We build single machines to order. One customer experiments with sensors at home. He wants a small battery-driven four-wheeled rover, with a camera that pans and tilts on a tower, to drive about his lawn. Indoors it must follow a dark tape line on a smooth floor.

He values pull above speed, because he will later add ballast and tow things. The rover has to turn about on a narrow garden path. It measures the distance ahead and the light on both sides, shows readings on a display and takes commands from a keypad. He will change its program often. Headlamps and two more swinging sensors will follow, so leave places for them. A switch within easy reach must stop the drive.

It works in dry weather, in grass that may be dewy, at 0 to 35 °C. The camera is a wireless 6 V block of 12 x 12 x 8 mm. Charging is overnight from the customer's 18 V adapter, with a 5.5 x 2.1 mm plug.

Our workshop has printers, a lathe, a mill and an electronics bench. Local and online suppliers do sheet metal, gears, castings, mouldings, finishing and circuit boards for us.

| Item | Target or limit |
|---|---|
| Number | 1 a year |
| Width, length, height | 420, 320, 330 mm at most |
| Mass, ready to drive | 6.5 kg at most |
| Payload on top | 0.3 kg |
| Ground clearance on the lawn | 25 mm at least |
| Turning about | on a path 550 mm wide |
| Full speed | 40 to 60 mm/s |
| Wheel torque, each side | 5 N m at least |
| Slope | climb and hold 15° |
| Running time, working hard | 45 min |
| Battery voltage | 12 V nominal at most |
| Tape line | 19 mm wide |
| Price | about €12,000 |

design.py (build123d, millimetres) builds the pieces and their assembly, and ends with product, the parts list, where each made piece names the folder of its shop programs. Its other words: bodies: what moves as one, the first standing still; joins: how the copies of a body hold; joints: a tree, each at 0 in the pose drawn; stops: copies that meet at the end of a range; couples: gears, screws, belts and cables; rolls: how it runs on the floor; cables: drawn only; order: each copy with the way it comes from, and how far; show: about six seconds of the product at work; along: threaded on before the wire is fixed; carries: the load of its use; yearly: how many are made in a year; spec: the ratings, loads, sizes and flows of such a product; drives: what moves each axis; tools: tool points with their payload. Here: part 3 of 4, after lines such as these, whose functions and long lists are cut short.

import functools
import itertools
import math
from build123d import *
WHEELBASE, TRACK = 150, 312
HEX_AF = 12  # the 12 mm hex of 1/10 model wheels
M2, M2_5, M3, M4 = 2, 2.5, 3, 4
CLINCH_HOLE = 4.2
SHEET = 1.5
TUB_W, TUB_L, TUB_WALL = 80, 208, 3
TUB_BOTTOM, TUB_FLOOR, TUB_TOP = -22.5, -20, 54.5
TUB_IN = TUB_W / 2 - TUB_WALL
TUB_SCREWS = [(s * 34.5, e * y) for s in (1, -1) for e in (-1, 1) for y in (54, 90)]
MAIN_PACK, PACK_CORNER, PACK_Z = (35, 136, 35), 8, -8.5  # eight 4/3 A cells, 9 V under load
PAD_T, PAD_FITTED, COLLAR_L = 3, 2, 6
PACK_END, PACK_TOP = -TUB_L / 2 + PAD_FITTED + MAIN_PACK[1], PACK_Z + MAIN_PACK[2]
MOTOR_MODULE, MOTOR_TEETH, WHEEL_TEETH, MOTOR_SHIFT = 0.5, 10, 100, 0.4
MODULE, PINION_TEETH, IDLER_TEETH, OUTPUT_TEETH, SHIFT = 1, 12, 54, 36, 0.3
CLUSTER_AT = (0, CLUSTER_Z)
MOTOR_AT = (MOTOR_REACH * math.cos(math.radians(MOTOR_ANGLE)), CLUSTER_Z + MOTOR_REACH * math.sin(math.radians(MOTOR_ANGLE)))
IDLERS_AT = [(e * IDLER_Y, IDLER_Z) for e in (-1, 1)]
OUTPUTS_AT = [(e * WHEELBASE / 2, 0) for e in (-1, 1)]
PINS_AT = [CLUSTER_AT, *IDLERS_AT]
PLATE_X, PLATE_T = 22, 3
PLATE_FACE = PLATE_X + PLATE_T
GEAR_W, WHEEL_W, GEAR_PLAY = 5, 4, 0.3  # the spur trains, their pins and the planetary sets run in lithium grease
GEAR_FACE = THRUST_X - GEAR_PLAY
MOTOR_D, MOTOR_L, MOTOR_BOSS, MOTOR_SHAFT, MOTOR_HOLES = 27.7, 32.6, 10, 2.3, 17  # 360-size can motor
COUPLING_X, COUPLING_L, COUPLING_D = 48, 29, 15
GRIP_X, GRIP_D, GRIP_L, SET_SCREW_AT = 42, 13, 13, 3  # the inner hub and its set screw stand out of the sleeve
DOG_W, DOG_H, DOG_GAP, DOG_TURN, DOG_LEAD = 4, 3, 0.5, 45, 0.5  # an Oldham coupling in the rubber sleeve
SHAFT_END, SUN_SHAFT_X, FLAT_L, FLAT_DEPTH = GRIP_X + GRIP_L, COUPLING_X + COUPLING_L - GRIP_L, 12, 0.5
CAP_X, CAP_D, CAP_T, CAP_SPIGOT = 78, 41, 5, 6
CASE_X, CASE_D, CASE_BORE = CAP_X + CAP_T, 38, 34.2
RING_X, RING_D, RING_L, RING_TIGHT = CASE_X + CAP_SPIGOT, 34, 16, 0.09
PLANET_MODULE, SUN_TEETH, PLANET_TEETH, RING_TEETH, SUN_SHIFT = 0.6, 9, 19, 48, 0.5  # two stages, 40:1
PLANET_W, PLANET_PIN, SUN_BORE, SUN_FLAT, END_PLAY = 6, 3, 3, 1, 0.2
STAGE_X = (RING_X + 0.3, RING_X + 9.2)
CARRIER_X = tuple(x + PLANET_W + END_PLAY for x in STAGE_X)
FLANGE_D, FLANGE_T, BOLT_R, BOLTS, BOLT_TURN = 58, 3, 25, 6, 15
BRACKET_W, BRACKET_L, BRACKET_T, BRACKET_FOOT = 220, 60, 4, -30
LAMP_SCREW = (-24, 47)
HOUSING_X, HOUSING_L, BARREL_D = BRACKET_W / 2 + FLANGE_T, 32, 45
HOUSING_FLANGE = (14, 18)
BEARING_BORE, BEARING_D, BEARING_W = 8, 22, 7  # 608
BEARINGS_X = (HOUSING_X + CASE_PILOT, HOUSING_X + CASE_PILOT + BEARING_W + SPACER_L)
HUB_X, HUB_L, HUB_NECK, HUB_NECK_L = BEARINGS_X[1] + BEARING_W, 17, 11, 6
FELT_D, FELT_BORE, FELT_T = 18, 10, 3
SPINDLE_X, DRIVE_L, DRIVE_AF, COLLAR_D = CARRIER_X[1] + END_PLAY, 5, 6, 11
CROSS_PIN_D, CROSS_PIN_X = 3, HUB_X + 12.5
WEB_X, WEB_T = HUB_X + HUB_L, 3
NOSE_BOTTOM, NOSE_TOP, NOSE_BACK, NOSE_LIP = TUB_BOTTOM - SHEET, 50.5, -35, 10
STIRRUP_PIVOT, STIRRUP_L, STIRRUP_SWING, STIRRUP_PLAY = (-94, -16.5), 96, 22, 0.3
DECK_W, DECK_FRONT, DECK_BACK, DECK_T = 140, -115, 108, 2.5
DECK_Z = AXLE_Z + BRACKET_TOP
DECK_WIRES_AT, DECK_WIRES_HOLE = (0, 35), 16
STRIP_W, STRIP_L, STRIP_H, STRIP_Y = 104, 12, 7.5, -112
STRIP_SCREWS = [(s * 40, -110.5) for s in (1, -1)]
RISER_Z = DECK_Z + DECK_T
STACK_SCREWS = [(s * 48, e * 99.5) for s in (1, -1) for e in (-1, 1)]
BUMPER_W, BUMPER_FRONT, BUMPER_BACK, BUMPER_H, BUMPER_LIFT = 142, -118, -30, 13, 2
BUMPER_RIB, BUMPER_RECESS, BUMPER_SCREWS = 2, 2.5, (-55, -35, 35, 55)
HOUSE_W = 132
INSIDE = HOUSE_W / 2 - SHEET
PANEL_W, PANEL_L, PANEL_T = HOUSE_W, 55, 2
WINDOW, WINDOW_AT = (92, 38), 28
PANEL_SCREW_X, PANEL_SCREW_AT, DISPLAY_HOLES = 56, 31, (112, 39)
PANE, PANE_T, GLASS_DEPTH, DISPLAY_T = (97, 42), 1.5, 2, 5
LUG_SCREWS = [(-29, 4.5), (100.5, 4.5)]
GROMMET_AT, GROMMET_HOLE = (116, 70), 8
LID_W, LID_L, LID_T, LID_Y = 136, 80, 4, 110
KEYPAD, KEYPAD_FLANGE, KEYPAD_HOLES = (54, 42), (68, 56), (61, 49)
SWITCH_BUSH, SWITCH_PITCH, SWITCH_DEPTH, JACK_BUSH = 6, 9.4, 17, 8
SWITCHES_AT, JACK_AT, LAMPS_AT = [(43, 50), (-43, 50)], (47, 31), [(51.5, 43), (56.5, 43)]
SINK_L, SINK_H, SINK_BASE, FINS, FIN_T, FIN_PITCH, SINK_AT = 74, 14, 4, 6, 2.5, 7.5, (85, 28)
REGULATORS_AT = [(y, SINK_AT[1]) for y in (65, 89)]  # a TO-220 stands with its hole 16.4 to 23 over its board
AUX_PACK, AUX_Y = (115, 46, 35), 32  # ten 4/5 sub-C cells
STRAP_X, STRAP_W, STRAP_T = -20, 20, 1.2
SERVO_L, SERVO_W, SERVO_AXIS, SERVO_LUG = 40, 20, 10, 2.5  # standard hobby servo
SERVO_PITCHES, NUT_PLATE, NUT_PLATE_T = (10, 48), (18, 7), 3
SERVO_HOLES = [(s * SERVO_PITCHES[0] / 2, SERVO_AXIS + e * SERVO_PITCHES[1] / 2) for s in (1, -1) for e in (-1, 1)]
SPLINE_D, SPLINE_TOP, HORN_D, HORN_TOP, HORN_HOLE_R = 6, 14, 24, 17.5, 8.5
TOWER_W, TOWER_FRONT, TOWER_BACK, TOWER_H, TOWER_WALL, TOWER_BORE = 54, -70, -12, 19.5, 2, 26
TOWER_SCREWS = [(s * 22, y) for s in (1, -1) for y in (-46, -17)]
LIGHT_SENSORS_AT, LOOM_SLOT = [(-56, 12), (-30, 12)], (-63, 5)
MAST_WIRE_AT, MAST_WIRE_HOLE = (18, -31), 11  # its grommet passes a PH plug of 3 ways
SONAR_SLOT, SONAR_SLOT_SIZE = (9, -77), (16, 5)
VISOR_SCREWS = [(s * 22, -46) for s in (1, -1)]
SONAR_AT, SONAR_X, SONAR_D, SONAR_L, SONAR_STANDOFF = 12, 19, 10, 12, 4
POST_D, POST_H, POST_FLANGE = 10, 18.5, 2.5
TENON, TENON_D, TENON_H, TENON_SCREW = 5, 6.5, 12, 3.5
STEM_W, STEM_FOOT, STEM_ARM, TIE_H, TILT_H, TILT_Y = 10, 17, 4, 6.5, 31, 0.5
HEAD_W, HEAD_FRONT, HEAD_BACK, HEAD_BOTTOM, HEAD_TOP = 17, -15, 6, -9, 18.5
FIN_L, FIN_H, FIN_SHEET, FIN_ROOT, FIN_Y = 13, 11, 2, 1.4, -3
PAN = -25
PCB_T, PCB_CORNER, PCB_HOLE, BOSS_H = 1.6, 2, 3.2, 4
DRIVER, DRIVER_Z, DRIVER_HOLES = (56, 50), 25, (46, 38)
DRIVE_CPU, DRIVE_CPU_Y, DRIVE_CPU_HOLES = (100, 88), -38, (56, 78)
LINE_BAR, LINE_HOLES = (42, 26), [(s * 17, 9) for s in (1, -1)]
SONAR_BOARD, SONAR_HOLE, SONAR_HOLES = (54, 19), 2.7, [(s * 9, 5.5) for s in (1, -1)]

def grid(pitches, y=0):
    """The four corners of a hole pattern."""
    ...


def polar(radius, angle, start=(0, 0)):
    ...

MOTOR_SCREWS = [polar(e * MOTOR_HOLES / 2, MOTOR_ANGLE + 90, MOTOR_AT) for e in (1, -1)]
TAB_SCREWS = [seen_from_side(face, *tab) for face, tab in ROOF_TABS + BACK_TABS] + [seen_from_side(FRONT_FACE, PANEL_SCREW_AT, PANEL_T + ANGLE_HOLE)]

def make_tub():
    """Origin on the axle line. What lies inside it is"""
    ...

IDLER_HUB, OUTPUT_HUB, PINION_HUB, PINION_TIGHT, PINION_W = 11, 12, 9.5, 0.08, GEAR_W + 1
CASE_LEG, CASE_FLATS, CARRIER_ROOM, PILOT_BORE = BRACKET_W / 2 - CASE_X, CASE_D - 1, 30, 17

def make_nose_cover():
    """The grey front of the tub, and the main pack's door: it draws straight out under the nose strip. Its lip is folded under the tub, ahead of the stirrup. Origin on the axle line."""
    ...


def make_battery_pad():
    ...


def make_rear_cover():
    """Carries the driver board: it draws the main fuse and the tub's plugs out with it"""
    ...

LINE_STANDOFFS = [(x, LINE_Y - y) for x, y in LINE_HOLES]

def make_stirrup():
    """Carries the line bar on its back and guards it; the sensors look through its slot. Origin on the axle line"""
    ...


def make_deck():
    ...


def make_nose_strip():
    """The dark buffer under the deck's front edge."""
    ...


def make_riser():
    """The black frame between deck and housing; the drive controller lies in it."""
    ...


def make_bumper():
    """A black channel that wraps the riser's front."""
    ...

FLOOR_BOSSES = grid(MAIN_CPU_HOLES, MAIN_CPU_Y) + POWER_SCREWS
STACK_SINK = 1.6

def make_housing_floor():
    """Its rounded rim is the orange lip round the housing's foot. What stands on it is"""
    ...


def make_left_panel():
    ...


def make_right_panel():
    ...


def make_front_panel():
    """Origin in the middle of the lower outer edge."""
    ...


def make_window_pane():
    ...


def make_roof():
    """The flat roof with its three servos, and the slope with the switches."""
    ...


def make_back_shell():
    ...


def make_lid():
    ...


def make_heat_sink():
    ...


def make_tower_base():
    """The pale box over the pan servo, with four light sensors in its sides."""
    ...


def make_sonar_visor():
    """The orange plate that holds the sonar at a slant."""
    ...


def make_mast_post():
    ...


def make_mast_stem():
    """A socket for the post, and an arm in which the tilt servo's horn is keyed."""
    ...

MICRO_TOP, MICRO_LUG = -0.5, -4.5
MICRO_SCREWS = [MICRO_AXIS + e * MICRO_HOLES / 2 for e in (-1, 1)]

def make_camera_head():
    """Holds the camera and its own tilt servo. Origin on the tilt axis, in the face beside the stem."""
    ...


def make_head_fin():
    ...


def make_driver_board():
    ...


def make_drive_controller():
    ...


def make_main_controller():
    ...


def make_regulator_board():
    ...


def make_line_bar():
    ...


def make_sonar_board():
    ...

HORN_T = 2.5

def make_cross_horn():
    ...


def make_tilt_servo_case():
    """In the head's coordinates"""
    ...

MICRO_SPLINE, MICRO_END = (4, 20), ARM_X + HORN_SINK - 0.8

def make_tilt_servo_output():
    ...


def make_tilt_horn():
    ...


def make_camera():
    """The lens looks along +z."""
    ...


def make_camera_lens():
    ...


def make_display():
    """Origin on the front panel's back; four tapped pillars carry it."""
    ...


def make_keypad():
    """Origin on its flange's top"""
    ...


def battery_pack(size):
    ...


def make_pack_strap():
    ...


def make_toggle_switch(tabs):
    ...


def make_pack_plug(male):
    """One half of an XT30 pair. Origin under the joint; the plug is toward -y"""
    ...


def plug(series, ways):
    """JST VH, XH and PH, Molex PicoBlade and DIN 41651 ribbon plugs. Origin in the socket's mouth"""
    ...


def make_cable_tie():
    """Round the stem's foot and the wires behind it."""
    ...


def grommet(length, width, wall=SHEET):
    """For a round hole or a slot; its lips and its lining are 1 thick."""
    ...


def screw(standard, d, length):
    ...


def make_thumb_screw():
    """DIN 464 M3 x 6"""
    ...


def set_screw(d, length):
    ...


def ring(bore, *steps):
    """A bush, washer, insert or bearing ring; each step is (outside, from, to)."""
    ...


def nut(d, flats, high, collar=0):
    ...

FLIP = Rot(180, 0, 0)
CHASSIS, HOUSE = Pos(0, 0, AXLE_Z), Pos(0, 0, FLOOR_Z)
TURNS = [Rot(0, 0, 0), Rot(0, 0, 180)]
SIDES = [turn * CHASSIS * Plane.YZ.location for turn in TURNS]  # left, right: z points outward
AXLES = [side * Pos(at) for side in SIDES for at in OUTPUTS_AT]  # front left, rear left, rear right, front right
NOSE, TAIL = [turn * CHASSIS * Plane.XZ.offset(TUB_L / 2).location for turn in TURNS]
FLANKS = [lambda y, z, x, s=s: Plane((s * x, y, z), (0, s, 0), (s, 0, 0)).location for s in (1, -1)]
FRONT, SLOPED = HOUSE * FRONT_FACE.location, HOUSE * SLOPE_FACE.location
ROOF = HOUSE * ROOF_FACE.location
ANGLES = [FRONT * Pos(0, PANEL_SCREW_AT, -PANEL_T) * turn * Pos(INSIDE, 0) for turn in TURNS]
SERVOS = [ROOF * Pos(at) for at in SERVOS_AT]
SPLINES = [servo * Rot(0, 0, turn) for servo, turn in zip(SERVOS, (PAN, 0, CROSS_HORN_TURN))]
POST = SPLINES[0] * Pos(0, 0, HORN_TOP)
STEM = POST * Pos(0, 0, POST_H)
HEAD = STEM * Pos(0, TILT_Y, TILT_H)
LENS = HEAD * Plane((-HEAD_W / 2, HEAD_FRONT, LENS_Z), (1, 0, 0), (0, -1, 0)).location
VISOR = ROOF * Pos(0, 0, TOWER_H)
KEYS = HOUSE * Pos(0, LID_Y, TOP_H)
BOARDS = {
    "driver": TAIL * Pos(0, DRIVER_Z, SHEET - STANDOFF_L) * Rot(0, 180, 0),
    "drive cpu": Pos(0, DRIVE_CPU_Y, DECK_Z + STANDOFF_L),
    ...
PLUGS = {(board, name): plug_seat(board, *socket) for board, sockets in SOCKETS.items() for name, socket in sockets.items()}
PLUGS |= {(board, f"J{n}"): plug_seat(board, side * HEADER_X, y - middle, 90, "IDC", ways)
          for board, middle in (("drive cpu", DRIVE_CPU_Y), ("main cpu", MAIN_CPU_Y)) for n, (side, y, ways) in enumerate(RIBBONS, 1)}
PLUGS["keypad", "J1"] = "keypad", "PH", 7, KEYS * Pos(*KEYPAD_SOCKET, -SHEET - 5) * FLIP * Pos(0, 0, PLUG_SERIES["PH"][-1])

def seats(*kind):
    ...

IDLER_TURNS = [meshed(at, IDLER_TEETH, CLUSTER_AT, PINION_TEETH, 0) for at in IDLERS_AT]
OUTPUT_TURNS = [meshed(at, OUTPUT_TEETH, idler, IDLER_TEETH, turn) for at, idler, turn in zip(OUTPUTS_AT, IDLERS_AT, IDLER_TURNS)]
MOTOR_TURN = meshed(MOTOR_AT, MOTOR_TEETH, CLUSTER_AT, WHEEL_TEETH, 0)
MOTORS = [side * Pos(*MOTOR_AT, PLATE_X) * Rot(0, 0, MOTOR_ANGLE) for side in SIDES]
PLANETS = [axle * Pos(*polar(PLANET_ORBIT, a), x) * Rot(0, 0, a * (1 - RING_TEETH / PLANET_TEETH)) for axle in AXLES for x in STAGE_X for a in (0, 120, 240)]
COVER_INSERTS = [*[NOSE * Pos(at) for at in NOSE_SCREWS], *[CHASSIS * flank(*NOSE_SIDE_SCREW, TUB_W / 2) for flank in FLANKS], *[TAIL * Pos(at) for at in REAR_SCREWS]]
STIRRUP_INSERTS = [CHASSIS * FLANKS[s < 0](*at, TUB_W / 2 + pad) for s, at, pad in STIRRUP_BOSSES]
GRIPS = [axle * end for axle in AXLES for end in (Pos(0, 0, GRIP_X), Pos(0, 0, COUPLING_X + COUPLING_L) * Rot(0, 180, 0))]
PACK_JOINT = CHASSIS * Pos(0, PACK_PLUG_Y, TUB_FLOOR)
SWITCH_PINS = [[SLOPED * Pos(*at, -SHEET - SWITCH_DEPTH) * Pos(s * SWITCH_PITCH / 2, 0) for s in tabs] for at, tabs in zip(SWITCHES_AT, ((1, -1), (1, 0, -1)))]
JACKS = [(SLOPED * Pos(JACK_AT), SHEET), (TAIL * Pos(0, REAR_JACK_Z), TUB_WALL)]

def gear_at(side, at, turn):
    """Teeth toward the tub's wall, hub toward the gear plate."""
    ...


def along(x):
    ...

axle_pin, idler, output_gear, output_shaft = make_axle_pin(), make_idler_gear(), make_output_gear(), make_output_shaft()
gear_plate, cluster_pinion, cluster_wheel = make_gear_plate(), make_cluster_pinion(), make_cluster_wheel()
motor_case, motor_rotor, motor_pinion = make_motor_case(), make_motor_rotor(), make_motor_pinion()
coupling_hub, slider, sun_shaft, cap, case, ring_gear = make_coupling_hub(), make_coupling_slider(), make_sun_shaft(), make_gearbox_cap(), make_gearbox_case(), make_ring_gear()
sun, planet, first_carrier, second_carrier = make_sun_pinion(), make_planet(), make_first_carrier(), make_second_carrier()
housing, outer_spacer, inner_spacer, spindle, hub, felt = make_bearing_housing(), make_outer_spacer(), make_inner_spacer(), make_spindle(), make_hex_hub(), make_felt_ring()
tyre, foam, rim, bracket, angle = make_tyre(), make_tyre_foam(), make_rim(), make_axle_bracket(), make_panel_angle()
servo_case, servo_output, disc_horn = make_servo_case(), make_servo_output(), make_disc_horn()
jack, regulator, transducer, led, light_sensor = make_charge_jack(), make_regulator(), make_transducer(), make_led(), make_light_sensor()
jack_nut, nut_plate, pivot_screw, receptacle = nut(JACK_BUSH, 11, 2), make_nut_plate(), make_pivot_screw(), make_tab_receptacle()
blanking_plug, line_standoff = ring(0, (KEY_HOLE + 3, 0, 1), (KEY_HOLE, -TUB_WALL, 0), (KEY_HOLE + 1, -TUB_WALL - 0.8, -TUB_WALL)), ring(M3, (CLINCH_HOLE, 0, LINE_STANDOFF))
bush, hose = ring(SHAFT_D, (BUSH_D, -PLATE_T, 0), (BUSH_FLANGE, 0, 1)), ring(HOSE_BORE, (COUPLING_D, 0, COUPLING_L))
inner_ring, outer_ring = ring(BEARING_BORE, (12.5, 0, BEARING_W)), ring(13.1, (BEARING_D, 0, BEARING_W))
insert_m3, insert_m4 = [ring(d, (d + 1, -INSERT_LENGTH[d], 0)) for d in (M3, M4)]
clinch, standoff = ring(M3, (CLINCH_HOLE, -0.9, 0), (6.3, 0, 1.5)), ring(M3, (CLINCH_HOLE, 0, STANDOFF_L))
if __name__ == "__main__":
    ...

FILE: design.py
    washer, wheel_nut, cross_pin, sonar_standoff = ring(4.3, (9, 0, 0.8)), nut(M4, 7, 3.2, 1.8), ring(0, (CROSS_PIN_D, 0, HEX_AF)), ring(M2_5, (CLINCH_HOLE, 0, SONAR_STANDOFF))
    button_m3x6, button_m3x8, button_m3x10, button_m4x12 = [screw("ISO7380", *size) for size in ((M3, 6), (M3, 8), (M3, 10), (M4, 12))]
    button_m2_5x5, button_m2_5x6, button_m2_5x8 = [screw("ISO7380", M2_5, length) for length in (5, 6, 8)]
    pan_m3x6, pan_m2x5, pan_m2x6, grub = screw("ISO7045", M3, 6), screw("ISO7045", M2, 5), screw("ISO7045", M2, 6), set_screw(M3, 4)
    cap_m3x25, cap_m3x30 = screw("ISO4762", M3, 25), screw("ISO4762", M3, 30)
    tapping_tiny, tapping_small, tapping_short, tapping_long = [screw("TAPPING", *size) for size in ((1.6, 5), (2.2, 6.5), (2.9, 9.5), (2.9, 16))]
    assembly = Compound(children=[
        CHASSIS * make_tub(),  # Tub-1
        *[CHASSIS * Pos(*at, TUB_TOP) * insert_m4 for at in TUB_SCREWS],  # Insert M4
        *[place * insert_m3 for place in COVER_INSERTS + STIRRUP_INSERTS],  # Insert M3
        *[place * FLIP * bush for place in along(TUB_IN)],  # Bush
        *[place * bush for place in along(PLATE_FACE)],  # Bush
        *[side * Pos(0, 0, PLATE_X) * gear_plate for side in SIDES],  # Gear plate
        *[side * Pos(*at, PLATE_X) * axle_pin for side in SIDES for at in PINS_AT],  # Axle pin
        *[side * Pos(*at, TUB_W / 2) * button_m3x8 for side in SIDES for at in PINS_AT],  # Pin screw
        *[place * motor_case for place in MOTORS],  # Motor case
        *[place * motor_rotor for place in MOTORS],  # Motor rotor
        *[side * Pos(*at, PLATE_FACE) * button_m2_5x6 for side in SIDES for at in MOTOR_SCREWS],  # Motor screw
        *[side * Pos(*at, TUB_W / 2) * blanking_plug for side in SIDES for at in MOTOR_SCREWS],  # Blanking plug
        *[side * Pos(*MOTOR_AT, GEAR_FACE - PINION_W - WHEEL_W - 0.3) * Rot(0, 0, MOTOR_TURN) * motor_pinion for side in SIDES],  # Motor pinion
        *[gear_at(side, CLUSTER_AT, 0) * cluster_pinion for side in SIDES],  # Cluster pinion
        *[side * Pos(*CLUSTER_AT, GEAR_FACE - PINION_W - WHEEL_W) * cluster_wheel for side in SIDES],  # Cluster wheel
        *[gear_at(side, at, turn) * idler for side in SIDES for at, turn in zip(IDLERS_AT, IDLER_TURNS)],  # Idler gear
        *[gear_at(side, at, turn) * output_gear for side in SIDES for at, turn in zip(OUTPUTS_AT, OUTPUT_TURNS)],  # Output gear
        *[place * output_shaft for place in along(PLATE_X)],  # Output shaft
        *[place * Rot(0, 0, DOG_TURN) * coupling_hub for place in GRIPS],  # Coupling hub
        *[place * Rot(0, 0, DOG_TURN) * slider for place in along(SHAFT_END + DOG_GAP)],  # Coupling slider
        *[place * Plane.XZ.location * Pos(0, SET_SCREW_AT, GRIP_D / 2) * grub for place in GRIPS],  # Set screw
        *[place * hose for place in along(COUPLING_X)],  # Coupling sleeve
        *[place * sun_shaft for place in along(SUN_SHAFT_X)],  # Sun shaft
        *[place * cap for place in along(CAP_X)],  # Gearbox cap
        *[place * turn * Plane.XZ.location * Pos(0, CAP_SPIGOT / 2, CASE_FLATS / 2) * tapping_small for place in along(CASE_X) for turn in TURNS],  # Cap screw
        *[place * case for place in along(CASE_X)],  # Gearbox case
        *[place * ring_gear for place in along(RING_X)],  # Ring gear
        *[place * sun for place in along(STAGE_X[0])],  # Sun pinion
        *[place * planet for place in PLANETS],  # Planet
        *[place * first_carrier for place in along(CARRIER_X[0])],  # First carrier
        *[place * second_carrier for place in along(CARRIER_X[1])],  # Second carrier
        *[place * housing for place in along(HOUSING_X)],  # Bearing housing
        *[place * Pos(polar(BOLT_R, BOLT_TURN + 360 / BOLTS * k)) * cap_m3x25 for place in along(HOUSING_X + HOUSING_FLANGE[1]) for k in range(BOLTS)],  # Housing screw
        *[axle * Pos(0, 0, x) * outer_ring for axle in AXLES for x in BEARINGS_X],  # Bearing outer ring
        *[axle * Pos(0, 0, x) * inner_ring for axle in AXLES for x in BEARINGS_X],  # Bearing inner ring
        *[place * outer_spacer for place in along(BEARINGS_X[0] + BEARING_W)],  # Outer spacer
        *[place * inner_spacer for place in along(BEARINGS_X[0] + BEARING_W)],  # Inner spacer
        *[place * felt for place in along(HOUSING_X + HOUSING_L - FELT_T)],  # Felt ring
        *[place * spindle for place in along(SPINDLE_X)],  # Spindle
        *[place * hub for place in along(HUB_X)],  # Hex hub
        *[place * Plane.XZ.location * Pos(0, 0, -HEX_AF / 2) * cross_pin for place in along(CROSS_PIN_X)],  # Cross pin
        *[place * rim for place in along(TRACK / 2)],  # Rim
        *[place * foam for place in along(TRACK / 2)],  # Tyre foam
        *[Pos(place.position) * Plane.YZ.location * tyre for place in along(TRACK / 2)],  # Tyre
        *[place * washer for place in along(WEB_X + WEB_T)],  # Wheel washer
        *[place * wheel_nut for place in along(WEB_X + WEB_T + 0.8)],  # Wheel nut
        *[turn * CHASSIS * Pos(0, -WHEELBASE / 2) * bracket for turn in TURNS],  # Axle bracket
        AXLES[0] * Pos(*LAMP_SCREW, BRACKET_W / 2 - BRACKET_T) * FLIP * button_m3x10,  # Lamp screw-1
        CHASSIS * Pos(0, PACK_END - MAIN_PACK[1] / 2, PACK_Z) * battery_pack(MAIN_PACK),  # Main pack-1
        PACK_JOINT * make_pack_plug(True),  # Pack plug-1
        PACK_JOINT * make_pack_plug(False),  # Pack socket-1
        CHASSIS * make_nose_cover(),  # Nose cover-1
        NOSE * Pos(0, PACK_Z + MAIN_PACK[2] / 2, -PAD_T) * make_battery_pad(),  # Battery pad-1
        *[place * Pos(0, 0, SHEET) * button_m3x6 for place in COVER_INSERTS],  # Tub screw
        CHASSIS * make_stirrup(),  # Stirrup-1
        *[place * pivot_screw for place in STIRRUP_INSERTS[:2]],  # Pivot screw
        STIRRUP_INSERTS[2] * Pos(0, 0, SHEET) * make_thumb_screw(),  # Thumb screw-1
        *[CHASSIS * Pos(*at, NOSE_BOTTOM) * line_standoff for at in LINE_STANDOFFS],  # Line standoff
        BOARDS["line"] * make_line_bar(),  # Line bar-1
        *[BOARDS["line"] * Pos(at) * FLIP * button_m3x6 for at in LINE_HOLES],  # Board screw
        TAIL * make_rear_cover(),  # Rear cover-1
        *[TAIL * Pos(*at, SHEET) * FLIP * standoff for at in grid(DRIVER_HOLES, DRIVER_Z)],  # Standoff
        BOARDS["driver"] * make_driver_board(),  # Driver board-1
        *[BOARDS["driver"] * Pos(*at, PCB_T) * button_m3x6 for at in grid(DRIVER_HOLES)],  # Board screw
        Pos(0, 0, DECK_Z) * make_deck(),  # Deck-1
        Pos(*DECK_WIRES_AT, RISER_Z) * grommet(DECK_WIRES_HOLE, DECK_WIRES_HOLE, DECK_T),  # Deck grommet-1
        *[Pos(*at, RISER_Z) * button_m4x12 for at in TUB_SCREWS],  # Deck screw
        *[Pos(*at, DECK_Z) * standoff for at in grid(DRIVE_CPU_HOLES, DRIVE_CPU_Y)],  # Standoff
        BOARDS["drive cpu"] * make_drive_controller(),  # Drive controller-1
        *[BOARDS["drive cpu"] * Pos(*at, PCB_T) * button_m3x6 for at in grid(DRIVE_CPU_HOLES)],  # Board screw
        Pos(0, STRIP_Y, DECK_Z - STRIP_H) * make_nose_strip(),  # Nose strip-1
        *[Pos(*at, DECK_Z - STRIP_H + 2) * FLIP * button_m2_5x8 for at in STRIP_SCREWS],  # Strip screw
        Pos(0, 0, RISER_Z) * make_riser(),  # Riser-1
        Pos(0, 0, RISER_Z + BUMPER_LIFT) * make_bumper(),  # Bumper-1
        *[Pos(x, BUMPER_FRONT + BUMPER_RECESS, RISER_Z + BUMPER_LIFT + BUMPER_H / 2) * Plane.XZ.location * tapping_long for x in BUMPER_SCREWS],  # Bumper screw
        HOUSE * make_housing_floor(),  # Housing floor-1
        *[HOUSE * Pos(*at, -STACK_SINK) * cap_m3x30 for at in STACK_SCREWS],  # Stack screw
        *[HOUSE * flank(*at, INSIDE) * insert_m3 for flank in FLANKS for at in LUG_SCREWS],  # Insert M3
        HOUSE * Pos(0, AUX_Y) * battery_pack(AUX_PACK),  # Second pack-1
        HOUSE * Pos(STRAP_X, AUX_Y) * make_pack_strap(),  # Pack strap-1
        BOARDS["main cpu"] * make_main_controller(),  # Main controller-1
        BOARDS["power"] * make_regulator_board(),  # Regulator board-1
        *[HOUSE * Pos(*at, BOSS_H + PCB_T) * tapping_short for at in FLOOR_BOSSES],  # Boss screw
        HOUSE * FLANKS[1](*REGULATORS_AT[0], -INSIDE) * regulator,  # Regulator 5 V-1
        HOUSE * FLANKS[1](*REGULATORS_AT[1], -INSIDE) * regulator,  # Regulator 6 V-1
        *[HOUSE * FLANKS[1](*at, 1.3 - INSIDE) * button_m3x8 for at in REGULATORS_AT],  # Sink screw
        HOUSE * FLANKS[0](*SINK_AT, HOUSE_W / 2) * make_heat_sink(),  # Heat sink-1
        HOUSE * FLANKS[0](0, 0, INSIDE) * make_left_panel(),  # Left panel-1
        HOUSE * FLANKS[0](0, 0, -HOUSE_W / 2) * make_right_panel(),  # Right panel-1
        HOUSE * FLANKS[0](*GROMMET_AT, HOUSE_W / 2) * grommet(GROMMET_HOLE, GROMMET_HOLE),  # Grommet-1
        *[HOUSE * flank(*at, HOUSE_W / 2) * pan_m3x6 for flank in FLANKS for at in TAB_SCREWS + LUG_SCREWS],  # Side screw
        *[HOUSE * flank(*at, INSIDE - SHEET) * FLIP * clinch for flank in FLANKS for at in TAB_SCREWS],  # Clinch nut
        FRONT * make_front_panel(),  # Front panel-1
        *[place * angle for place in ANGLES],  # Panel angle
        *[place * Pos(PANEL_SCREW_X - INSIDE, 0, -SHEET) * FLIP * clinch for place in ANGLES],  # Clinch nut
        *[place * Pos(PANEL_SCREW_X - INSIDE, 0, PANEL_T) * pan_m3x6 for place in ANGLES],  # Panel screw

        FRONT * Pos(0, WINDOW_AT, -PANEL_T - PANE_T) * make_window_pane(),  # Window pane-1
        FRONT * Pos(0, WINDOW_AT, -PANEL_T) * make_display(),  # Display-1
        *[FRONT * Pos(at) * button_m2_5x6 for at in grid(DISPLAY_HOLES, WINDOW_AT)],  # Display screw
        HOUSE * make_back_shell(),  # Back shell-1
        KEYS * make_lid(),  # Lid-1
        KEYS * Pos(0, 0, -SHEET) * make_keypad(),  # Keypad-1
        *[KEYS * Pos(*at, LID_T) * button_m3x10 for at in grid(KEYPAD_HOLES)],  # Lid screw
        HOUSE * make_roof(),  # Roof-1
        SLOPED * Pos(SWITCHES_AT[0]) * make_toggle_switch(2),  # Stop switch-1
        *[place * receptacle for place in SWITCH_PINS[0]],  # Tab receptacle
        SLOPED * Pos(SWITCHES_AT[1]) * make_toggle_switch(3),  # Main switch-1
        *[SLOPED * Pos(at) * nut(SWITCH_BUSH, 8, 1.6) for at in SWITCHES_AT],  # Switch nut
        *[place * jack for place, wall in JACKS],  # Charge jack
        *[place * Pos(0, 0, -wall) * FLIP * jack_nut for place, wall in JACKS],  # Jack nut
        *[SLOPED * Pos(*at, -SHEET - 1) * led for at in LAMPS_AT],  # Pilot LED
        *[place * servo_case for place in SERVOS],  # Servo case
        *[place * Pos(*at, SERVO_LUG) * button_m3x8 for place in SERVOS for at in SERVO_HOLES],  # Servo screw
        *[place * Pos(0, y, -SHEET - NUT_PLATE_T) * nut_plate for place in SERVOS for x, y in SERVO_HOLES[:2]],  # Nut plate
        *[place * servo_output for place in SPLINES],  # Servo output
        *[place * disc_horn for place in SPLINES[:2]],  # Disc horn
        SPLINES[2] * make_cross_horn(),  # Cross horn-1
        *[place * Pos(0, 0, HORN_TOP - 2.3) * button_m3x6 for place in SPLINES],  # Horn screw
        ROOF * Pos(MAST_WIRE_AT) * grommet(MAST_WIRE_HOLE, MAST_WIRE_HOLE),  # Roof grommet-1
        ROOF * Pos(SONAR_SLOT) * grommet(*SONAR_SLOT_SIZE),  # Slot grommet-1
        ROOF * make_tower_base(),  # Tower base-1
        *[ROOF * Pos(*at, -SHEET) * FLIP * tapping_short for at in TOWER_SCREWS],  # Tower screw
        *[ROOF * flank(*at, TOWER_W / 2) * light_sensor for flank in FLANKS for at in LIGHT_SENSORS_AT],  # Light sensor
        VISOR * make_sonar_visor(),  # Sonar visor-1
        *[VISOR * Pos(*at, SHEET) * tapping_short for at in VISOR_SCREWS],  # Tower screw
        BOARDS["sonar"] * make_sonar_board(),  # Sonar board-1
        *[BOARDS["sonar"] * Pos(s * SONAR_X, 0, PCB_T) * transducer for s in (1, -1)],  # Transducer
        *[BOARDS["sonar"] * Pos(*at, PCB_T) * sonar_standoff for at in SONAR_HOLES],  # Sonar standoff
        *[BOARDS["sonar"] * Pos(at) * FLIP * button_m2_5x5 for at in SONAR_HOLES],  # Sonar screw
        POST * make_mast_post(),  # Mast post-1
        *[POST * Pos(s * HORN_HOLE_R, 0, POST_FLANGE) * pan_m2x5 for s in (1, -1)],  # Mast screw
        STEM * make_mast_stem(),  # Mast stem-1
        STEM * FLANKS[1](0, TENON_SCREW, STEM_W / 2) * pan_m2x6,  # Stem screw-1
        STEM * Pos(0, 0, TIE_H) * make_cable_tie(),  # Cable tie-1
        HEAD * make_tilt_servo_output(),  # Tilt servo output-1
        HEAD * make_tilt_horn(),  # Tilt horn-1
        HEAD * FLANKS[0](0, 0, STEM_W / 2) * pan_m2x6,  # Tilt screw-1
        HEAD * make_tilt_servo_case(),  # Tilt servo case-1
        HEAD * make_camera_head(),  # Camera head-1
        *[HEAD * FLANKS[0](0, z, MICRO_LUG + 1) * tapping_tiny for z in MICRO_SCREWS],  # Head screw
        LENS * make_camera(),  # Camera-1
        LENS * make_camera_lens(),  # Camera lens-1
        HEAD * FLANKS[0](FIN_Y, HEAD_TOP, -HEAD_W / 2) * make_head_fin(),  # Head fin-1
        *[place * plug("VH", 2) for place in seats("VH", 2)],  # Plug VH 2 way
        *[place * plug("VH", 3) for place in seats("VH", 3)],  # Plug VH 3 way
        *[place * plug("XH", 2) for place in seats("XH", 2)],  # Plug XH 2 way
        *[place * plug("XH", 3) for place in seats("XH", 3)],  # Plug XH 3 way
        *[place * plug("XH", 4) for place in seats("XH", 4)],  # Plug XH 4 way
        *[place * plug("PH", 2) for place in seats("PH", 2)],  # Plug PH 2 way
        *[place * plug("PH", 3) for place in seats("PH", 3)],  # Plug PH 3 way
        *[place * plug("PH", 4) for place in seats("PH", 4)],  # Plug PH 4 way
        *[place * plug("PH", 6) for place in seats("PH", 6)],  # Plug PH 6 way
        *[place * plug("PH", 7) for place in seats("PH", 7)],  # Plug PH 7 way
        *[place * plug("PH", 8) for place in seats("PH", 8)],  # Plug PH 8 way
        *[place * plug("PH", 9) for place in seats("PH", 9)],  # Plug PH 9 way
        *[place * plug("PH", 10) for place in seats("PH", 10)],  # Plug PH 10 way
        *[place * plug("PicoBlade", 2) for place in seats("PicoBlade", 2)],  # Plug PicoBlade 2 way
        *[place * plug("PicoBlade", 4) for place in seats("PicoBlade", 4)],  # Plug PicoBlade 4 way
        *[place * plug("PicoBlade", 8) for place in seats("PicoBlade", 8)],  # Plug PicoBlade 8 way
        *[place * plug("IDC", 10) for place in seats("IDC", 10)],  # Plug IDC 10 way
        *[place * plug("IDC", 26) for place in seats("IDC", 26)],  # Plug IDC 26 way
    ])

ORANGE, ORANGE_PLASTIC = "#d2502e paint", "#d2502e plastic"
ALUMINIUM, BAR, STAINLESS, ACETAL = "aluminium 5052-H32", "aluminium 6061-T6", "stainless steel 303", "acetal (POM)"
MADE = {
    "Tub": ("PETG", "black plastic"), "Gear plate": (ALUMINIUM, "aluminium"), "Axle pin": (STAINLESS, "stainless steel"), "Idler gear": (ACETAL, "white plastic"),
    "Output gear": (ACETAL, "white plastic"), "Cluster pinion": ("brass C360", "brass"), "Cluster wheel": (ACETAL, "white plastic"), "Output shaft": (STAINLESS, "stainless steel"),
    "Sun shaft": (STAINLESS, "stainless steel"), "Coupling hub": (BAR, "#17171a anodised aluminium"), "Coupling slider": (ACETAL, "white plastic"),
    "Gearbox cap": (ACETAL, "#b3a78e plastic"), "Bearing housing": (BAR, "#17171a anodised aluminium"),
    "Outer spacer": (BAR, "aluminium"), "Inner spacer": (BAR, "aluminium"), "Spindle": ("alloy steel 42CrMo4", "zinc steel"), "Hex hub": (BAR, "aluminium"), "Felt ring": ("felt", "grey felt"),
    "Axle bracket": ("stainless steel 304", "stainless steel"), "Nose cover": (ALUMINIUM, "#a3a89f paint"), "Rear cover": (ALUMINIUM, "#a3a89f paint"),
    "Battery pad": ("foam", "black foam"), "Stirrup": (ALUMINIUM, "#17171a anodised aluminium"),
    "Deck": (ALUMINIUM, ORANGE), "Nose strip": ("PETG", "#23282f plastic"), "Riser": ("PETG", "black plastic"), "Bumper": ("PETG", "black plastic"), "Housing floor": ("PETG", ORANGE_PLASTIC),
    "Left panel": (ALUMINIUM, ORANGE), "Right panel": (ALUMINIUM, ORANGE), "Front panel": (ALUMINIUM, ORANGE), "Window pane": ("acrylic", "clear"), "Panel angle": (ALUMINIUM, "aluminium"),
    "Roof": (ALUMINIUM, ORANGE), "Nut plate": (ALUMINIUM, "aluminium"), "Back shell": (ALUMINIUM, ORANGE), "Lid": ("acrylic", "black plastic"), "Heat sink": (BAR, "#85898d anodised aluminium"), "Tower base": ("PETG", "white plastic"),
    "Sonar visor": (ALUMINIUM, ORANGE), "Mast post": (BAR, "white paint"), "Mast stem": ("PETG", "black plastic"), "Camera head": ("PETG", "black plastic"), "Head fin": ("acrylic", ORANGE_PLASTIC),
    **{name: ("FR4", "green plastic") for name in ("Driver board", "Drive controller", "Main controller", "Regulator board", "Line bar")}, "Sonar board": ("FR4", "#7a1c14 plastic"),
    "Gearbox case": (BAR, "#17171a anodised aluminium"),
}
# Set, motor, pin, pivot, housing, deck, stack, servo, horn and mast screws turn or shake: they have a nylon locking patch, which the sizes leave out
STANDARD = {
    "Insert M4": "INSERT M4x8", "Insert M3": "INSERT M3x5", "Clinch nut": "CLINCH M3", "Standoff": "STANDOFF M3x8", "Bearing outer ring": "BEARING 608", "Bearing inner ring": "BEARING 608",
    "Wheel washer": "ISO7089 M4", "Wheel nut": "ISO10511 M4", "Set screw": "ISO4026 M3x4", "Housing screw": "ISO4762 M3x25", "Stack screw": "ISO4762 M3x30",
    "Deck screw": "ISO7380 M4x12", "Motor screw": "ISO7380 M2.5x6", "Head screw": "TAPPING 1.6x5",
    "Strip screw": "ISO7380 M2.5x8", "Sonar screw": "ISO7380 M2.5x5", "Sonar standoff": "STANDOFF M2.5x4", "Line standoff": "STANDOFF M3x7", "Mast screw": "ISO7045 M2x5", "Cap screw": "TAPPING 2.2x6.5", "Charge jack": "JACK 5.5x2.1",
    **dict.fromkeys(("Tub screw", "Board screw", "Horn screw"), "ISO7380 M3x6"), **dict.fromkeys(("Pin screw", "Sink screw", "Servo screw"), "ISO7380 M3x8"),
    **dict.fromkeys(("Lamp screw", "Lid screw"), "ISO7380 M3x10"), **dict.fromkeys(("Side screw", "Panel screw"), "ISO7045 M3x6"),
    **dict.fromkeys(("Tilt screw", "Stem screw"), "ISO7045 M2x6"), **dict.fromkeys(("Boss screw", "Tower screw"), "TAPPING 2.9x9.5"),
}


def unit(name, material, finish, grams, *threads):
    return {"bought": name, "material": material, "finish": finish, "grams": grams, **({"threads": list(threads)} if threads else {})}


def thread(d, start, end, male=False):
    return {"male": male, "d": d, "pitch": {M2: 0.4, M2_5: 0.45, M3: 0.5, SWITCH_BUSH: 0.75, JACK_BUSH: 1}[d], "from": list(start), "to": list(end)}


PLANETARY, WHEEL_SET = "planetary gear set 40:1 of a cordless screwdriver: ring, sun, planets and carriers", "1/10 monster truck wheel 120 x 58, spiked tyre, 12 mm hex"
MOTOR, SERVO, MICRO, CAMERA = "DC motor 360, 9 V 1.7 A, 1 N cm at 9000 rpm", "standard hobby servo 5 V, 0.3 N m", "sub-micro hobby servo, metal gears, 5 V, 0.05 N m", "wireless micro camera 6 V 0.6 W"
UNITS = {
    "Tyre": unit(WHEEL_SET, "rubber NR", "#1c1c20 rubber", 125), "Tyre foam": unit(WHEEL_SET, "foam", "grey foam", 10), "Rim": unit(WHEEL_SET, "PA6", "black plastic", 40),
    "Ring gear": unit(PLANETARY, "sintered steel", "steel", 28), "Sun pinion": unit(PLANETARY, "sintered steel", "steel", 1),
    "Planet": unit(PLANETARY, "sintered steel", "steel", 4), "First carrier": unit(PLANETARY, "sintered steel", "steel", 11), "Second carrier": unit(PLANETARY, "sintered steel", "steel", 17),
    "Motor case": unit(MOTOR, "steel", "zinc steel", 38, *[thread(M2_5, (0, e * MOTOR_HOLES / 2, 0), (0, e * MOTOR_HOLES / 2, -4)) for e in (1, -1)]),
    "Motor rotor": unit(MOTOR, "steel", "steel", 20), "Motor pinion": unit("brass pinion, module 0.5, 10 teeth, bore 2.3", "brass", "brass", 0.6),
    "Bush": unit("flanged sintered bronze bush 6 x 9 x 4", "sintered bronze", "bronze", 1.3), "Cross pin": unit("hardened dowel pin ISO 8734 3 x 12", "steel", "steel", 0.7),
    "Servo case": unit(SERVO, "ABS", "black plastic", 38), "Servo output": unit(SERVO, "brass", "brass", 2, thread(M3, (0, 0, SPLINE_TOP), (0, 0, SPLINE_TOP - 6))),
    "Disc horn": unit("aluminium disc horn 24, 25 teeth, four M2", "aluminium", "#17171a anodised aluminium", 3,
                      *[thread(M2, (*polar(HORN_HOLE_R, a), HORN_TOP), (*polar(HORN_HOLE_R, a), HORN_TOP - HORN_T)) for a in range(0, 360, 90)]),
    "Cross horn": unit("cross horn 30, 25 teeth", "PA6", "black plastic", 1), "Tilt horn": unit("single-arm horn 11, 20 teeth", "PA6", "black plastic", 0.1),
    "Tilt servo case": unit(MICRO, "ABS", "black plastic", 3), "Tilt servo output": unit(MICRO, "brass", "brass", 0.6, thread(M2, (MICRO_END, 0, 0), (MICRO_END - 4, 0, 0))),
    "Camera": unit(CAMERA, "ABS", "black plastic", 3), "Camera lens": unit(CAMERA, "aluminium", "aluminium", 0.5),
    "Display": unit("LCD module 5 V 0.3 W, white backlight", "glass", "#f4f5fa plastic", 60, *[thread(M2_5, (*at, 0), (*at, -6)) for at in grid(DISPLAY_HOLES)]),
    "Keypad": unit("matrix keypad 3 x 4, with a socket of 7 ways", "ABS", "#55585c plastic", 25, *[thread(M3, (*at, 0), (*at, -5)) for at in grid(KEYPAD_HOLES)]),
    "Main pack": unit("NiMH battery pack 9 V 3800 mAh, shrink-wrapped, with a thermal cut-out and two leads", "PVC", "#2f7d45 plastic", 440),
    "Second pack": unit("NiCd battery pack 12 V 1200 mAh, shrink-wrapped, with a thermal cut-out and two leads", "PVC", "#2b2d33 plastic", 390),
    "Pack plug": unit("in-line battery plug XT30, 15 A, on the pack's lead", "PA6", "#e0b020 plastic", 0.9), "Pack socket": unit("in-line battery socket XT30, 15 A", "PA6", "#e0b020 plastic", 0.9),
    "Tab receptacle": unit("insulated receptacle plug for a 2.8 mm tab, 6 A", "brass", "#c0281e plastic", 0.4),
    "Pivot screw": unit("shoulder screw DIN 923 M3, shoulder 4 x 2", "steel", "blackened steel", 0.9, thread(M3, (0, 0, 0), (0, 0, -4.5), True)),
    "Thumb screw": unit("knurled thumb screw DIN 464 M3 x 6", "steel", "blackened steel", 3.6, thread(M3, (0, 0, 0), (0, 0, -6), True)),
    "Pack strap": {**unit("hook-and-loop strap 20 x 200", "fabric", "black fabric", 3), "flexible": True}, "Cable tie": {**unit("cable tie 1.6 x 70", "PA6", "#b9bcbf plastic", 0.1), "flexible": True},
    "Regulator 5 V": unit("voltage regulator L78S05 5 V 2 A, TO-220", "copper", "black plastic", 2), "Regulator 6 V": unit("voltage regulator L7806 6 V 1 A, TO-220", "copper", "black plastic", 2),
    "Transducer": unit("ultrasonic transducer 40 kHz, 10 x 12, pins 5 apart", "aluminium", "aluminium", 1.5), "Light sensor": unit("photoresistor 5 mm", "ceramic", "#b9824a plastic", 0.2),
    "Grommet": unit("rubber grommet 6 for a hole of 8", "rubber EPDM", "black rubber", 0.3), "Deck grommet": unit("rubber grommet 14 for a hole of 16", "rubber EPDM", "black rubber", 0.5),
    "Roof grommet": unit("rubber grommet 9 for a hole of 11", "rubber EPDM", "black rubber", 0.4), "Blanking plug": unit("blind rubber grommet for a hole of 6", "rubber EPDM", "black rubber", 0.2),
    "Coupling sleeve": unit("rubber hose 12 x 15, 29 long", "rubber EPDM", "#3c3c40 rubber", 1.7), "Slot grommet": unit("oval rubber grommet for a slot of 16 x 5", "rubber EPDM", "black rubber", 0.3),
    **{name: unit(f"toggle switch, {kind}, 30 V 5 A, with 2.8 mm tabs", "brass", "nickel", 5, thread(SWITCH_BUSH, (0, 0, -SHEET), (0, 0, 5), True))
       for name, kind in (("Stop switch", "on-off"), ("Main switch", "changeover on-on"))},
    "Switch nut": unit("panel nut M6 x 0.75", "brass", "nickel", 0.4, thread(SWITCH_BUSH, (0, 0, 0), (0, 0, 1.6))), "Jack nut": unit("panel nut M8 x 1", "brass", "nickel", 1, thread(JACK_BUSH, (0, 0, 0), (0, 0, 2))),
    **{f"Plug {series} {ways} way": {"bought": f"keyed plug housing, {series} series, {ways} ways", "material": "PA6", "finish": "#8b8d90 plastic" if series == "IDC" else "white plastic"}
       for _, series, ways, _ in PLUGS.values()},
    "Pilot LED": {"bought": "LED 3", "finish": "#7a1010 plastic"}, "Display screw": {"bought": "ISO7380 M2.5x6", "finish": "blackened steel"},
    "Bumper screw": {"bought": "TAPPING 2.9x16", "finish": "blackened steel"},
}


def copies(name, *numbers):
    return [f"{name}-{n}" for n in numbers]


def run(name, first, last):
    return copies(name, *range(first, last + 1))


def own(name, k, each):
    """The copies that belong to the k-th of several like units."""
    return run(name, each * (k - 1) + 1, each * k)


def spot(place, *point):
    return [round(v, 3) for v in (place * Pos(*point or (0, 0, 0))).position]


def way(place, *direction):
    return [round(b - a, 4) for a, b in zip(place.position, (place * Pos(*direction)).position)]


def put(names, direction=(0, 0, 1), travel=30):
    return {"put": [names] if isinstance(names, str) else names, "from": list(direction), "travel": travel}


def lower(name, inward):
    """Comes down into the tub and then moves outward to its seat."""
    return {"put": [name], "path": [[inward, 0, 0], [0, 0, 90]]}


def group(name, first, *steps):
    return {"group": name, "steps": [{"put": [first] if isinstance(first, str) else first}, *steps]}


def plug_name(board, socket):
    like = [key for key, seat in PLUGS.items() if seat[1:3] == PLUGS[board, socket][1:3]]
    return "Plug {1} {2} way-".format(*PLUGS[board, socket]) + str(like.index((board, socket)) + 1)


def plug_in(board, *sockets):
    """Seats the plugs of these sockets, or all of the board's."""
    return [put(plug_name(board, socket), way(PLUGS[board, socket][-1], 0, 0, 1), 20) for socket in sockets or [name for on, name in PLUGS if on == board]]


def hinge(name, on, place, axis=(1, 0, 0), **more):
    return {"name": name, "type": "hinge", "on": on, "moves": name, "at": spot(place), "axis": list(axis), **more}


def couple(follows, drive, ratio, follower, driver, **more):
    return {"follows": follows, "drive": drive, "ratio": ratio, "between": [follower, driver], **more}


UP, DOWN, AHEAD, BEHIND, LEFT, RIGHT = (0, 0, 1), (0, 0, -1), (0, -1, 0), (0, 1, 0), (1, 0, 0), (-1, 0, 0)
CORNERS = {1: "front left", 2: "rear left", 3: "rear right", 4: "front right"}
STAGE = 1 + RING_TEETH / SUN_TEETH
bodies, joints, couples, joins, tub_steps, wheel_steps = {"frame": []}, [], [], [], [], []

for k, corner in CORNERS.items():
    side, out, axle = (k + 1) // 2, LEFT if k < 3 else RIGHT, AXLES[k - 1]
    back = [-v for v in out]
    wheel, middle, shaft, idle = (f"{corner} {part}" for part in ("wheel", "carrier", "input", "idler"))
    one = lambda *names: [f"{name}-{k}" for name in names]
    outer, inner, grubs, planets = own("Bearing outer ring", k, 2), own("Bearing inner ring", k, 2), own("Set screw", k, 2), own("Planet", k, 6)
    bodies[wheel] = [*one("Spindle", "Second carrier", "Inner spacer", "Hex hub", "Cross pin", "Rim", "Tyre foam", "Tyre", "Wheel washer", "Wheel nut"), *inner]
    bodies[middle], bodies[idle] = one("First carrier"), one("Idler gear")
    bodies[shaft] = [*one("Output shaft", "Output gear", "Coupling slider", "Coupling sleeve", "Sun shaft", "Sun pinion"), *own("Coupling hub", k, 2), *grubs]
    joints += [hinge(wheel, "frame", axle * Pos(0, 0, BEARINGS_X[1])), hinge(middle, "frame", axle * Pos(0, 0, CARRIER_X[0])), hinge(shaft, "frame", axle * Pos(0, 0, TUB_IN)),
               hinge(idle, "frame", SIDES[side - 1] * Pos(*IDLERS_AT[(k - 1) % 2], GEAR_FACE - GEAR_W / 2))]
    meshes = [(middle, wheel, STAGE, *one("First carrier", "Second carrier"), {"unit": True}), (shaft, middle, STAGE, *one("Sun pinion", "First carrier"), {"unit": True}),
              (idle, shaft, -OUTPUT_TEETH / IDLER_TEETH, *one("Idler gear", "Output gear"), {}),
              (("left", "right")[side - 1] + " cluster", idle, -IDLER_TEETH / PINION_TEETH, f"Cluster pinion-{side}", f"Idler gear-{k}", {})]
    couples += [couple(a, b, ratio, p, q, **more) if "front" in corner else couple(b, a, 1 / ratio, q, p, **more) for a, b, ratio, p, q, more in meshes]
    for n, name in enumerate(planets):
        body, (rides, disc) = f"{corner} planet {n + 1}", ((middle, "First carrier"), (wheel, "Second carrier"))[n // 3]
        bodies[body] = [name]
        joints.append(hinge(body, rides, PLANETS[6 * (k - 1) + n] * Pos(0, 0, PLANET_W / 2)))
        couples.append(couple(body, rides, -RING_TEETH / PLANET_TEETH, name, f"{disc}-{k}", unit=True))
    # The sleeve is stretched over both hubs; a bush is pressed in and shut in by its flange and the gear
    joins += [[f"Bush-{k}", "Tub-1", "press"], [f"Bush-{k + 4}", f"Gear plate-{side}", "press"], [*one("Output gear", "Output shaft"), "press"], [*one("Sun pinion", "Sun shaft"), "press"],
              [*one("Ring gear", "Gearbox case"), "press"], *[[f"Coupling sleeve-{k}", name, "press"] for name in own("Coupling hub", k, 2)], [*one("Cross pin", "Spindle"), "press"],
              [*one("Felt ring", "Bearing housing"), "glue"], *[[name, f"Spindle-{k}", "press"] for name in inner]]
    tub_steps += [lower(f"Bush-{k}", 12 * back[0]), group(f"output {k}", f"Output shaft-{k}", put(f"Output gear-{k}", back)), lower(f"@output {k}", 29 * back[0])]
    # The coupling is built up on the gearbox, upright on the bench and in sight, the sleeve last; the whole then slides on the round output shaft, and the bare set screw is turned to its flat
    wheel_steps += [
        group(f"gearbox {k}", f"Gearbox case-{k}", put([*one("Ring gear", "Sun pinion", "First carrier", "Second carrier"), *planets], back), put(f"Sun shaft-{k}", back), put(f"Gearbox cap-{k}", back),
              put(f"Cap screw-{2 * k - 1}", DOWN), put(f"Cap screw-{2 * k}", UP), put(f"Coupling hub-{2 * k}", back), put(grubs[1], DOWN),
              put(f"Coupling slider-{k}", back), put(f"Coupling hub-{2 * k - 1}", back), put(f"Coupling sleeve-{k}", back, 40)),
        put(f"@gearbox {k}", out, 80), put(grubs[0], DOWN),
        group(f"bearings {k}", f"Bearing housing-{k}", put([outer[1], inner[1]], back, 40), put(one("Outer spacer", "Inner spacer"), back), put([outer[0], inner[0]], back), put(f"Spindle-{k}", back, 70),
              put(f"Felt ring-{k}", out), put(f"Hex hub-{k}", out), put(f"Cross pin-{k}", UP)),
        put(f"@bearings {k}", out), put(own("Housing screw", k, BOLTS), out)]

for side, (name, out) in enumerate((("left", LEFT), ("right", RIGHT)), 1):
    one = lambda *names: [f"{piece}-{side}" for piece in names]
    bodies[f"{name} cluster"], bodies[f"{name} rotor"] = one("Cluster pinion", "Cluster wheel"), one("Motor rotor", "Motor pinion")
    joints += [hinge(f"{name} cluster", "frame", SIDES[side - 1] * Pos(*CLUSTER_AT, GEAR_FACE - GEAR_W)), hinge(f"{name} rotor", "frame", MOTORS[side - 1])]
    couples.append(couple(f"{name} rotor", f"{name} cluster", -WHEEL_TEETH / MOTOR_TEETH, *one("Motor pinion", "Cluster wheel")))
    joins += [[*one("Cluster wheel", "Cluster pinion"), "press"], [*one("Motor pinion", "Motor rotor"), "press"], *[[pin, f"Gear plate-{side}", "press"] for pin in own("Axle pin", side, 3)]]
    tub_steps += [
        group(f"cluster {side}", f"Cluster pinion-{side}", put(f"Cluster wheel-{side}", [-v for v in out])),
        group(f"train {side}", f"Gear plate-{side}", put(own("Axle pin", side, 3) + own("Bush", side + 2, 2), out), put(one("Motor case", "Motor rotor"), [-v for v in out]),
              put(own("Motor screw", side, 2), out), put(f"Motor pinion-{side}", out), put(f"@cluster {side}", out), put(own("Idler gear", side, 2), out)),
        lower(f"@train {side}", -6.5 * out[0]), put(own("Pin screw", side, 3), out), put(own("Blanking plug", side, 2), out)]

HORNS = {"pan": "Disc horn-1", "left sensor": "Disc horn-2", "right sensor": "Cross horn-1"}
for n, (name, horn) in enumerate(HORNS.items(), 1):
    bodies[name] = [f"Servo output-{n}", horn, f"Horn screw-{n}"]
    joints.append(hinge(name, "frame", SERVOS[n - 1] * Pos(0, 0, 8), UP, range=[-90 - PAN, 90 - PAN] if name == "pan" else [-90, 90]))
bodies["pan"] += ["Mast post-1", "Mast stem-1", "Cable tie-1", *run("Mast screw", 1, 2), "Stem screw-1", "Tilt servo output-1", "Tilt horn-1", "Tilt screw-1"]
bodies["tilt"] = ["Tilt servo case-1", "Camera head-1", *run("Head screw", 1, 2), "Camera-1", "Camera lens-1", "Head fin-1"]
joints.append(hinge("tilt", "pan", HEAD, way(HEAD, 1, 0, 0), range=[-45, 45]))
bodies["stirrup"] = ["Stirrup-1", *run("Line standoff", 1, 2), "Line bar-1", *run("Board screw", 1, 2), plug_name("line", "J1")]
joints.append(hinge("stirrup", "frame", CHASSIS * Pos(0, *STIRRUP_PIVOT), range=[-STIRRUP_SWING, 0], holds_by=["Thumb screw-1", "Stirrup-1"]))
stops = [{"joint": "stirrup", "at": 0, "between": ["Stirrup-1", "Tub-1"]}, {"joint": "stirrup", "at": -STIRRUP_SWING, "between": ["Stirrup-1", "Thumb screw-1"]}]

joins += [
    # The knurled inserts are melted in, and the standoffs and nuts are clinched
    *[[name, "Tub-1", "press"] for name in run("Insert M4", 1, 8) + run("Insert M3", 1, 13)], *[[name, "Housing floor-1", "press"] for name in run("Insert M3", 14, 17)],
    *[[name, "Stirrup-1", "press"] for name in run("Line standoff", 1, 2)], *[[name, "Rear cover-1", "press"] for name in run("Standoff", 1, 4)],
    *[[name, "Deck-1", "press"] for name in run("Standoff", 5, 8)], *[[name, "Sonar visor-1", "press"] for name in run("Sonar standoff", 1, 2)],
    *[[name, "Roof-1", "press"] for name in copies("Clinch nut", 1, 2, 6, 7)], *[[name, "Back shell-1", "press"] for name in copies("Clinch nut", 3, 4, 8, 9)],
    *[[name, "Panel angle-1", "press"] for name in copies("Clinch nut", 5, 11)], *[[name, "Panel angle-2", "press"] for name in copies("Clinch nut", 10, 12)],
    *[[name, "Regulator board-1", "solder"] for name in ("Regulator 5 V-1", "Regulator 6 V-1")], *[[name, "Sonar board-1", "solder"] for name in run("Transducer", 1, 2)],
    *[[name, "Tower base-1", "glue"] for name in run("Light sensor", 1, 4)], *[[name, "Roof-1", "glue"] for name in run("Pilot LED", 1, 2)],
    ["Grommet-1", "Left panel-1", "snap"], ["Roof grommet-1", "Roof-1", "snap"], ["Slot grommet-1", "Roof-1", "snap"], ["Deck grommet-1", "Deck-1", "snap"],
    *[[name, "Tub-1", "snap"] for name in run("Blanking plug", 1, 4)], ["Pack socket-1", "Tub-1", "rests"],
    ["Window pane-1", "Front panel-1", "glue"], ["Battery pad-1", "Nose cover-1", "glue"], ["Camera-1", "Camera head-1", "glue"], ["Head fin-1", "Camera head-1", "glue"],
    ["Pack strap-1", "Second pack-1", "tie"], ["Cable tie-1", "Mast stem-1", "tie"],
]

FACING, SKYWARD, SOUNDING, ASIDE = way(FRONT, 0, 0, 1), way(SLOPED, 0, 0, 1), way(BOARDS["sonar"], 0, 0, 1), way(HEAD, 1, 0, 0)
against = lambda direction: [-v for v in direction]
order = [
    {"put": ["Tub-1"]}, put(run("Insert M4", 1, 8)), put(run("Insert M3", 1, 4), AHEAD), put(copies("Insert M3", 5, 11), LEFT), put(copies("Insert M3", 6, 12, 13), RIGHT),
    put(run("Insert M3", 7, 10), BEHIND), put("Charge jack-2", BEHIND), put("Jack nut-2", AHEAD, 15),
    *tub_steps,
    group("line sensors", "Line bar-1", *plug_in("line")),
    group("line bar", "Stirrup-1", put(run("Line standoff", 1, 2), DOWN), put("@line sensors"), put(run("Board screw", 1, 2))), put("@line bar", DOWN, 60),
    put("Pivot screw-1", LEFT), put(["Pivot screw-2", "Thumb screw-1"], RIGHT),
    # Nose cover, pack and plug draw out the same way on the finished rover, under the nose strip
    group("pack plug", "Pack socket-1", put("Pack plug-1", AHEAD, 10)), put("@pack plug", AHEAD, 40), put("Main pack-1", AHEAD, 150),
    group("nose", "Nose cover-1", put("Battery pad-1", BEHIND, 80)), put("@nose", AHEAD, 90), put(run("Tub screw", 1, 4), AHEAD), put("Tub screw-5", LEFT), put("Tub screw-6", RIGHT),
    group("front bracket", "Axle bracket-1", put("Lamp screw-1", RIGHT)),
    put("@front bracket", UP, 100), put("Axle bracket-2", UP, 100),
    group("deck", "Deck-1", put(run("Standoff", 5, 8), DOWN), put("Deck grommet-1"), put("Nose strip-1", DOWN), put(run("Strip screw", 1, 2), DOWN)), put("@deck"), put(run("Deck screw", 1, 8)),
    *wheel_steps,
    put("Drive controller-1"), put(run("Board screw", 7, 10)), *plug_in("drive cpu"),
    group("riser", "Riser-1", put("Bumper-1", AHEAD, 90), put(run("Bumper screw", 1, 4), AHEAD)), put("@riser"),
    group("floor", "Housing floor-1", put(run("Insert M3", 14, 15), LEFT), put(run("Insert M3", 16, 17), RIGHT), put("Second pack-1"), {"put": ["Pack strap-1"], "in_place": "threaded"}),
    put("@floor"),
    group("regulators", "Regulator board-1", put(["Regulator 5 V-1", "Regulator 6 V-1"])), put("@regulators", UP, 40), put("Main controller-1", UP, 40), put(run("Boss screw", 1, 7), UP, 40),
    *plug_in("power", "J1", "J4"), *plug_in("main cpu", "J1", "J2", "J3", "J9", "J10", "J11"),
    group("left panel", "Left panel-1", put("Grommet-1", LEFT)),
    put("@left panel", LEFT), put(run("Side screw", 6, 7), LEFT), put("Heat sink-1", LEFT), put(run("Sink screw", 1, 2), RIGHT, 15), put("Right panel-1", RIGHT), put(run("Side screw", 13, 14), RIGHT),
    group("sonar board", "Sonar board-1", put(run("Transducer", 1, 2), SOUNDING)),
    group("sonar", "Sonar visor-1", put(run("Sonar standoff", 1, 2), SOUNDING), put("@sonar board", against(SOUNDING)), put(run("Sonar screw", 1, 2), against(SOUNDING)), *plug_in("sonar")),
    group("tower", "Tower base-1", put(run("Light sensor", 1, 2), LEFT), put(run("Light sensor", 3, 4), RIGHT), put("@sonar"), put(run("Tower screw", 5, 6))),
    group("head", "Camera head-1", put(["Tilt servo case-1", "Tilt servo output-1"], ASIDE), put(run("Head screw", 1, 2), ASIDE), put("Tilt horn-1", ASIDE), put(["Camera-1", "Camera lens-1"], way(LENS, 0, 0, 1)), put("Head fin-1")),
    group("roof", "Roof-1", put(run("Clinch nut", 1, 2), RIGHT, 10), put(run("Clinch nut", 6, 7), LEFT, 10), put(["Stop switch-1", "Main switch-1"], against(SKYWARD)), put(["Charge jack-1", *run("Switch nut", 1, 2)], SKYWARD),
          put("Jack nut-1", against(SKYWARD)), put(run("Pilot LED", 1, 2), against(SKYWARD)), put(["Roof grommet-1", "Slot grommet-1"]),
          *[put([f"Servo case-{n}", f"Servo output-{n}"], UP, 40) for n in (1, 2, 3)], put(run("Nut plate", 1, 6), DOWN, 40), put(run("Servo screw", 1, 12)),
          put(list(HORNS.values())), put(run("Horn screw", 1, 3)),
          put("Mast post-1"), put(run("Mast screw", 1, 2)), put("@tower", UP, 60), put(run("Tower screw", 1, 4), DOWN, 40),
          put("Mast stem-1"), put("Stem screw-1", against(ASIDE)), put("@head", against(ASIDE)), put("Tilt screw-1", ASIDE), {"put": ["Cable tie-1"], "in_place": "tied"}),
    put("@roof", UP, 80), put(run("Stack screw", 1, 4), UP, 100),
    # All that the roof carries is plugged through the open front and back; so are the leads that come in by the grommet, whose ends pass its bore
    *plug_in("main cpu", "J5", "J6", "J7", "J8", "J12", "J13", "J4"), *plug_in("power", "J2", "J3", "J5", "J6", "J7"), put(run("Tab receptacle", 1, 2), against(SKYWARD), 10),
    group("left angle", "Panel angle-1", put("Clinch nut-5", RIGHT), put("Clinch nut-11", against(FACING), 10)),
    group("right angle", "Panel angle-2", put("Clinch nut-10", LEFT), put("Clinch nut-12", against(FACING), 10)),
    group("front", "Front panel-1", put("@left angle", against(FACING)), put("@right angle", against(FACING)), put(run("Panel screw", 1, 2), FACING),
          put("Window pane-1", against(FACING), 40), put("Display-1", against(FACING), 40), put(run("Display screw", 1, 4), FACING)),
    {"put": ["@front"], "path": [[0, -60, 0]]},
    group("back", "Back shell-1", put(run("Clinch nut", 3, 4), RIGHT, 10), put(run("Clinch nut", 8, 9), LEFT, 10), {"put": ["Keypad-1"], "path": [[0, 0, -32], [0, -80, 0]]}, put("Lid-1"), put(run("Lid screw", 1, 4)),
          *plug_in("keypad")),
    put("@back", BEHIND, 90), put(run("Side screw", 1, 5), LEFT), put(run("Side screw", 8, 12), RIGHT),
    group("rear", "Rear cover-1", put(run("Standoff", 1, 4), BEHIND), put("Driver board-1", AHEAD), put(run("Board screw", 3, 6), AHEAD), *plug_in("driver")),
    put("@rear", BEHIND, 60), put(run("Tub screw", 7, 10), BEHIND),
    *[step for k in CORNERS for step in (put(copies("Rim", k) + copies("Tyre foam", k) + copies("Tyre", k), LEFT if k < 3 else RIGHT, 60),
                                         put(f"Wheel washer-{k}", LEFT if k < 3 else RIGHT), put(f"Wheel nut-{k}", LEFT if k < 3 else RIGHT))],
]
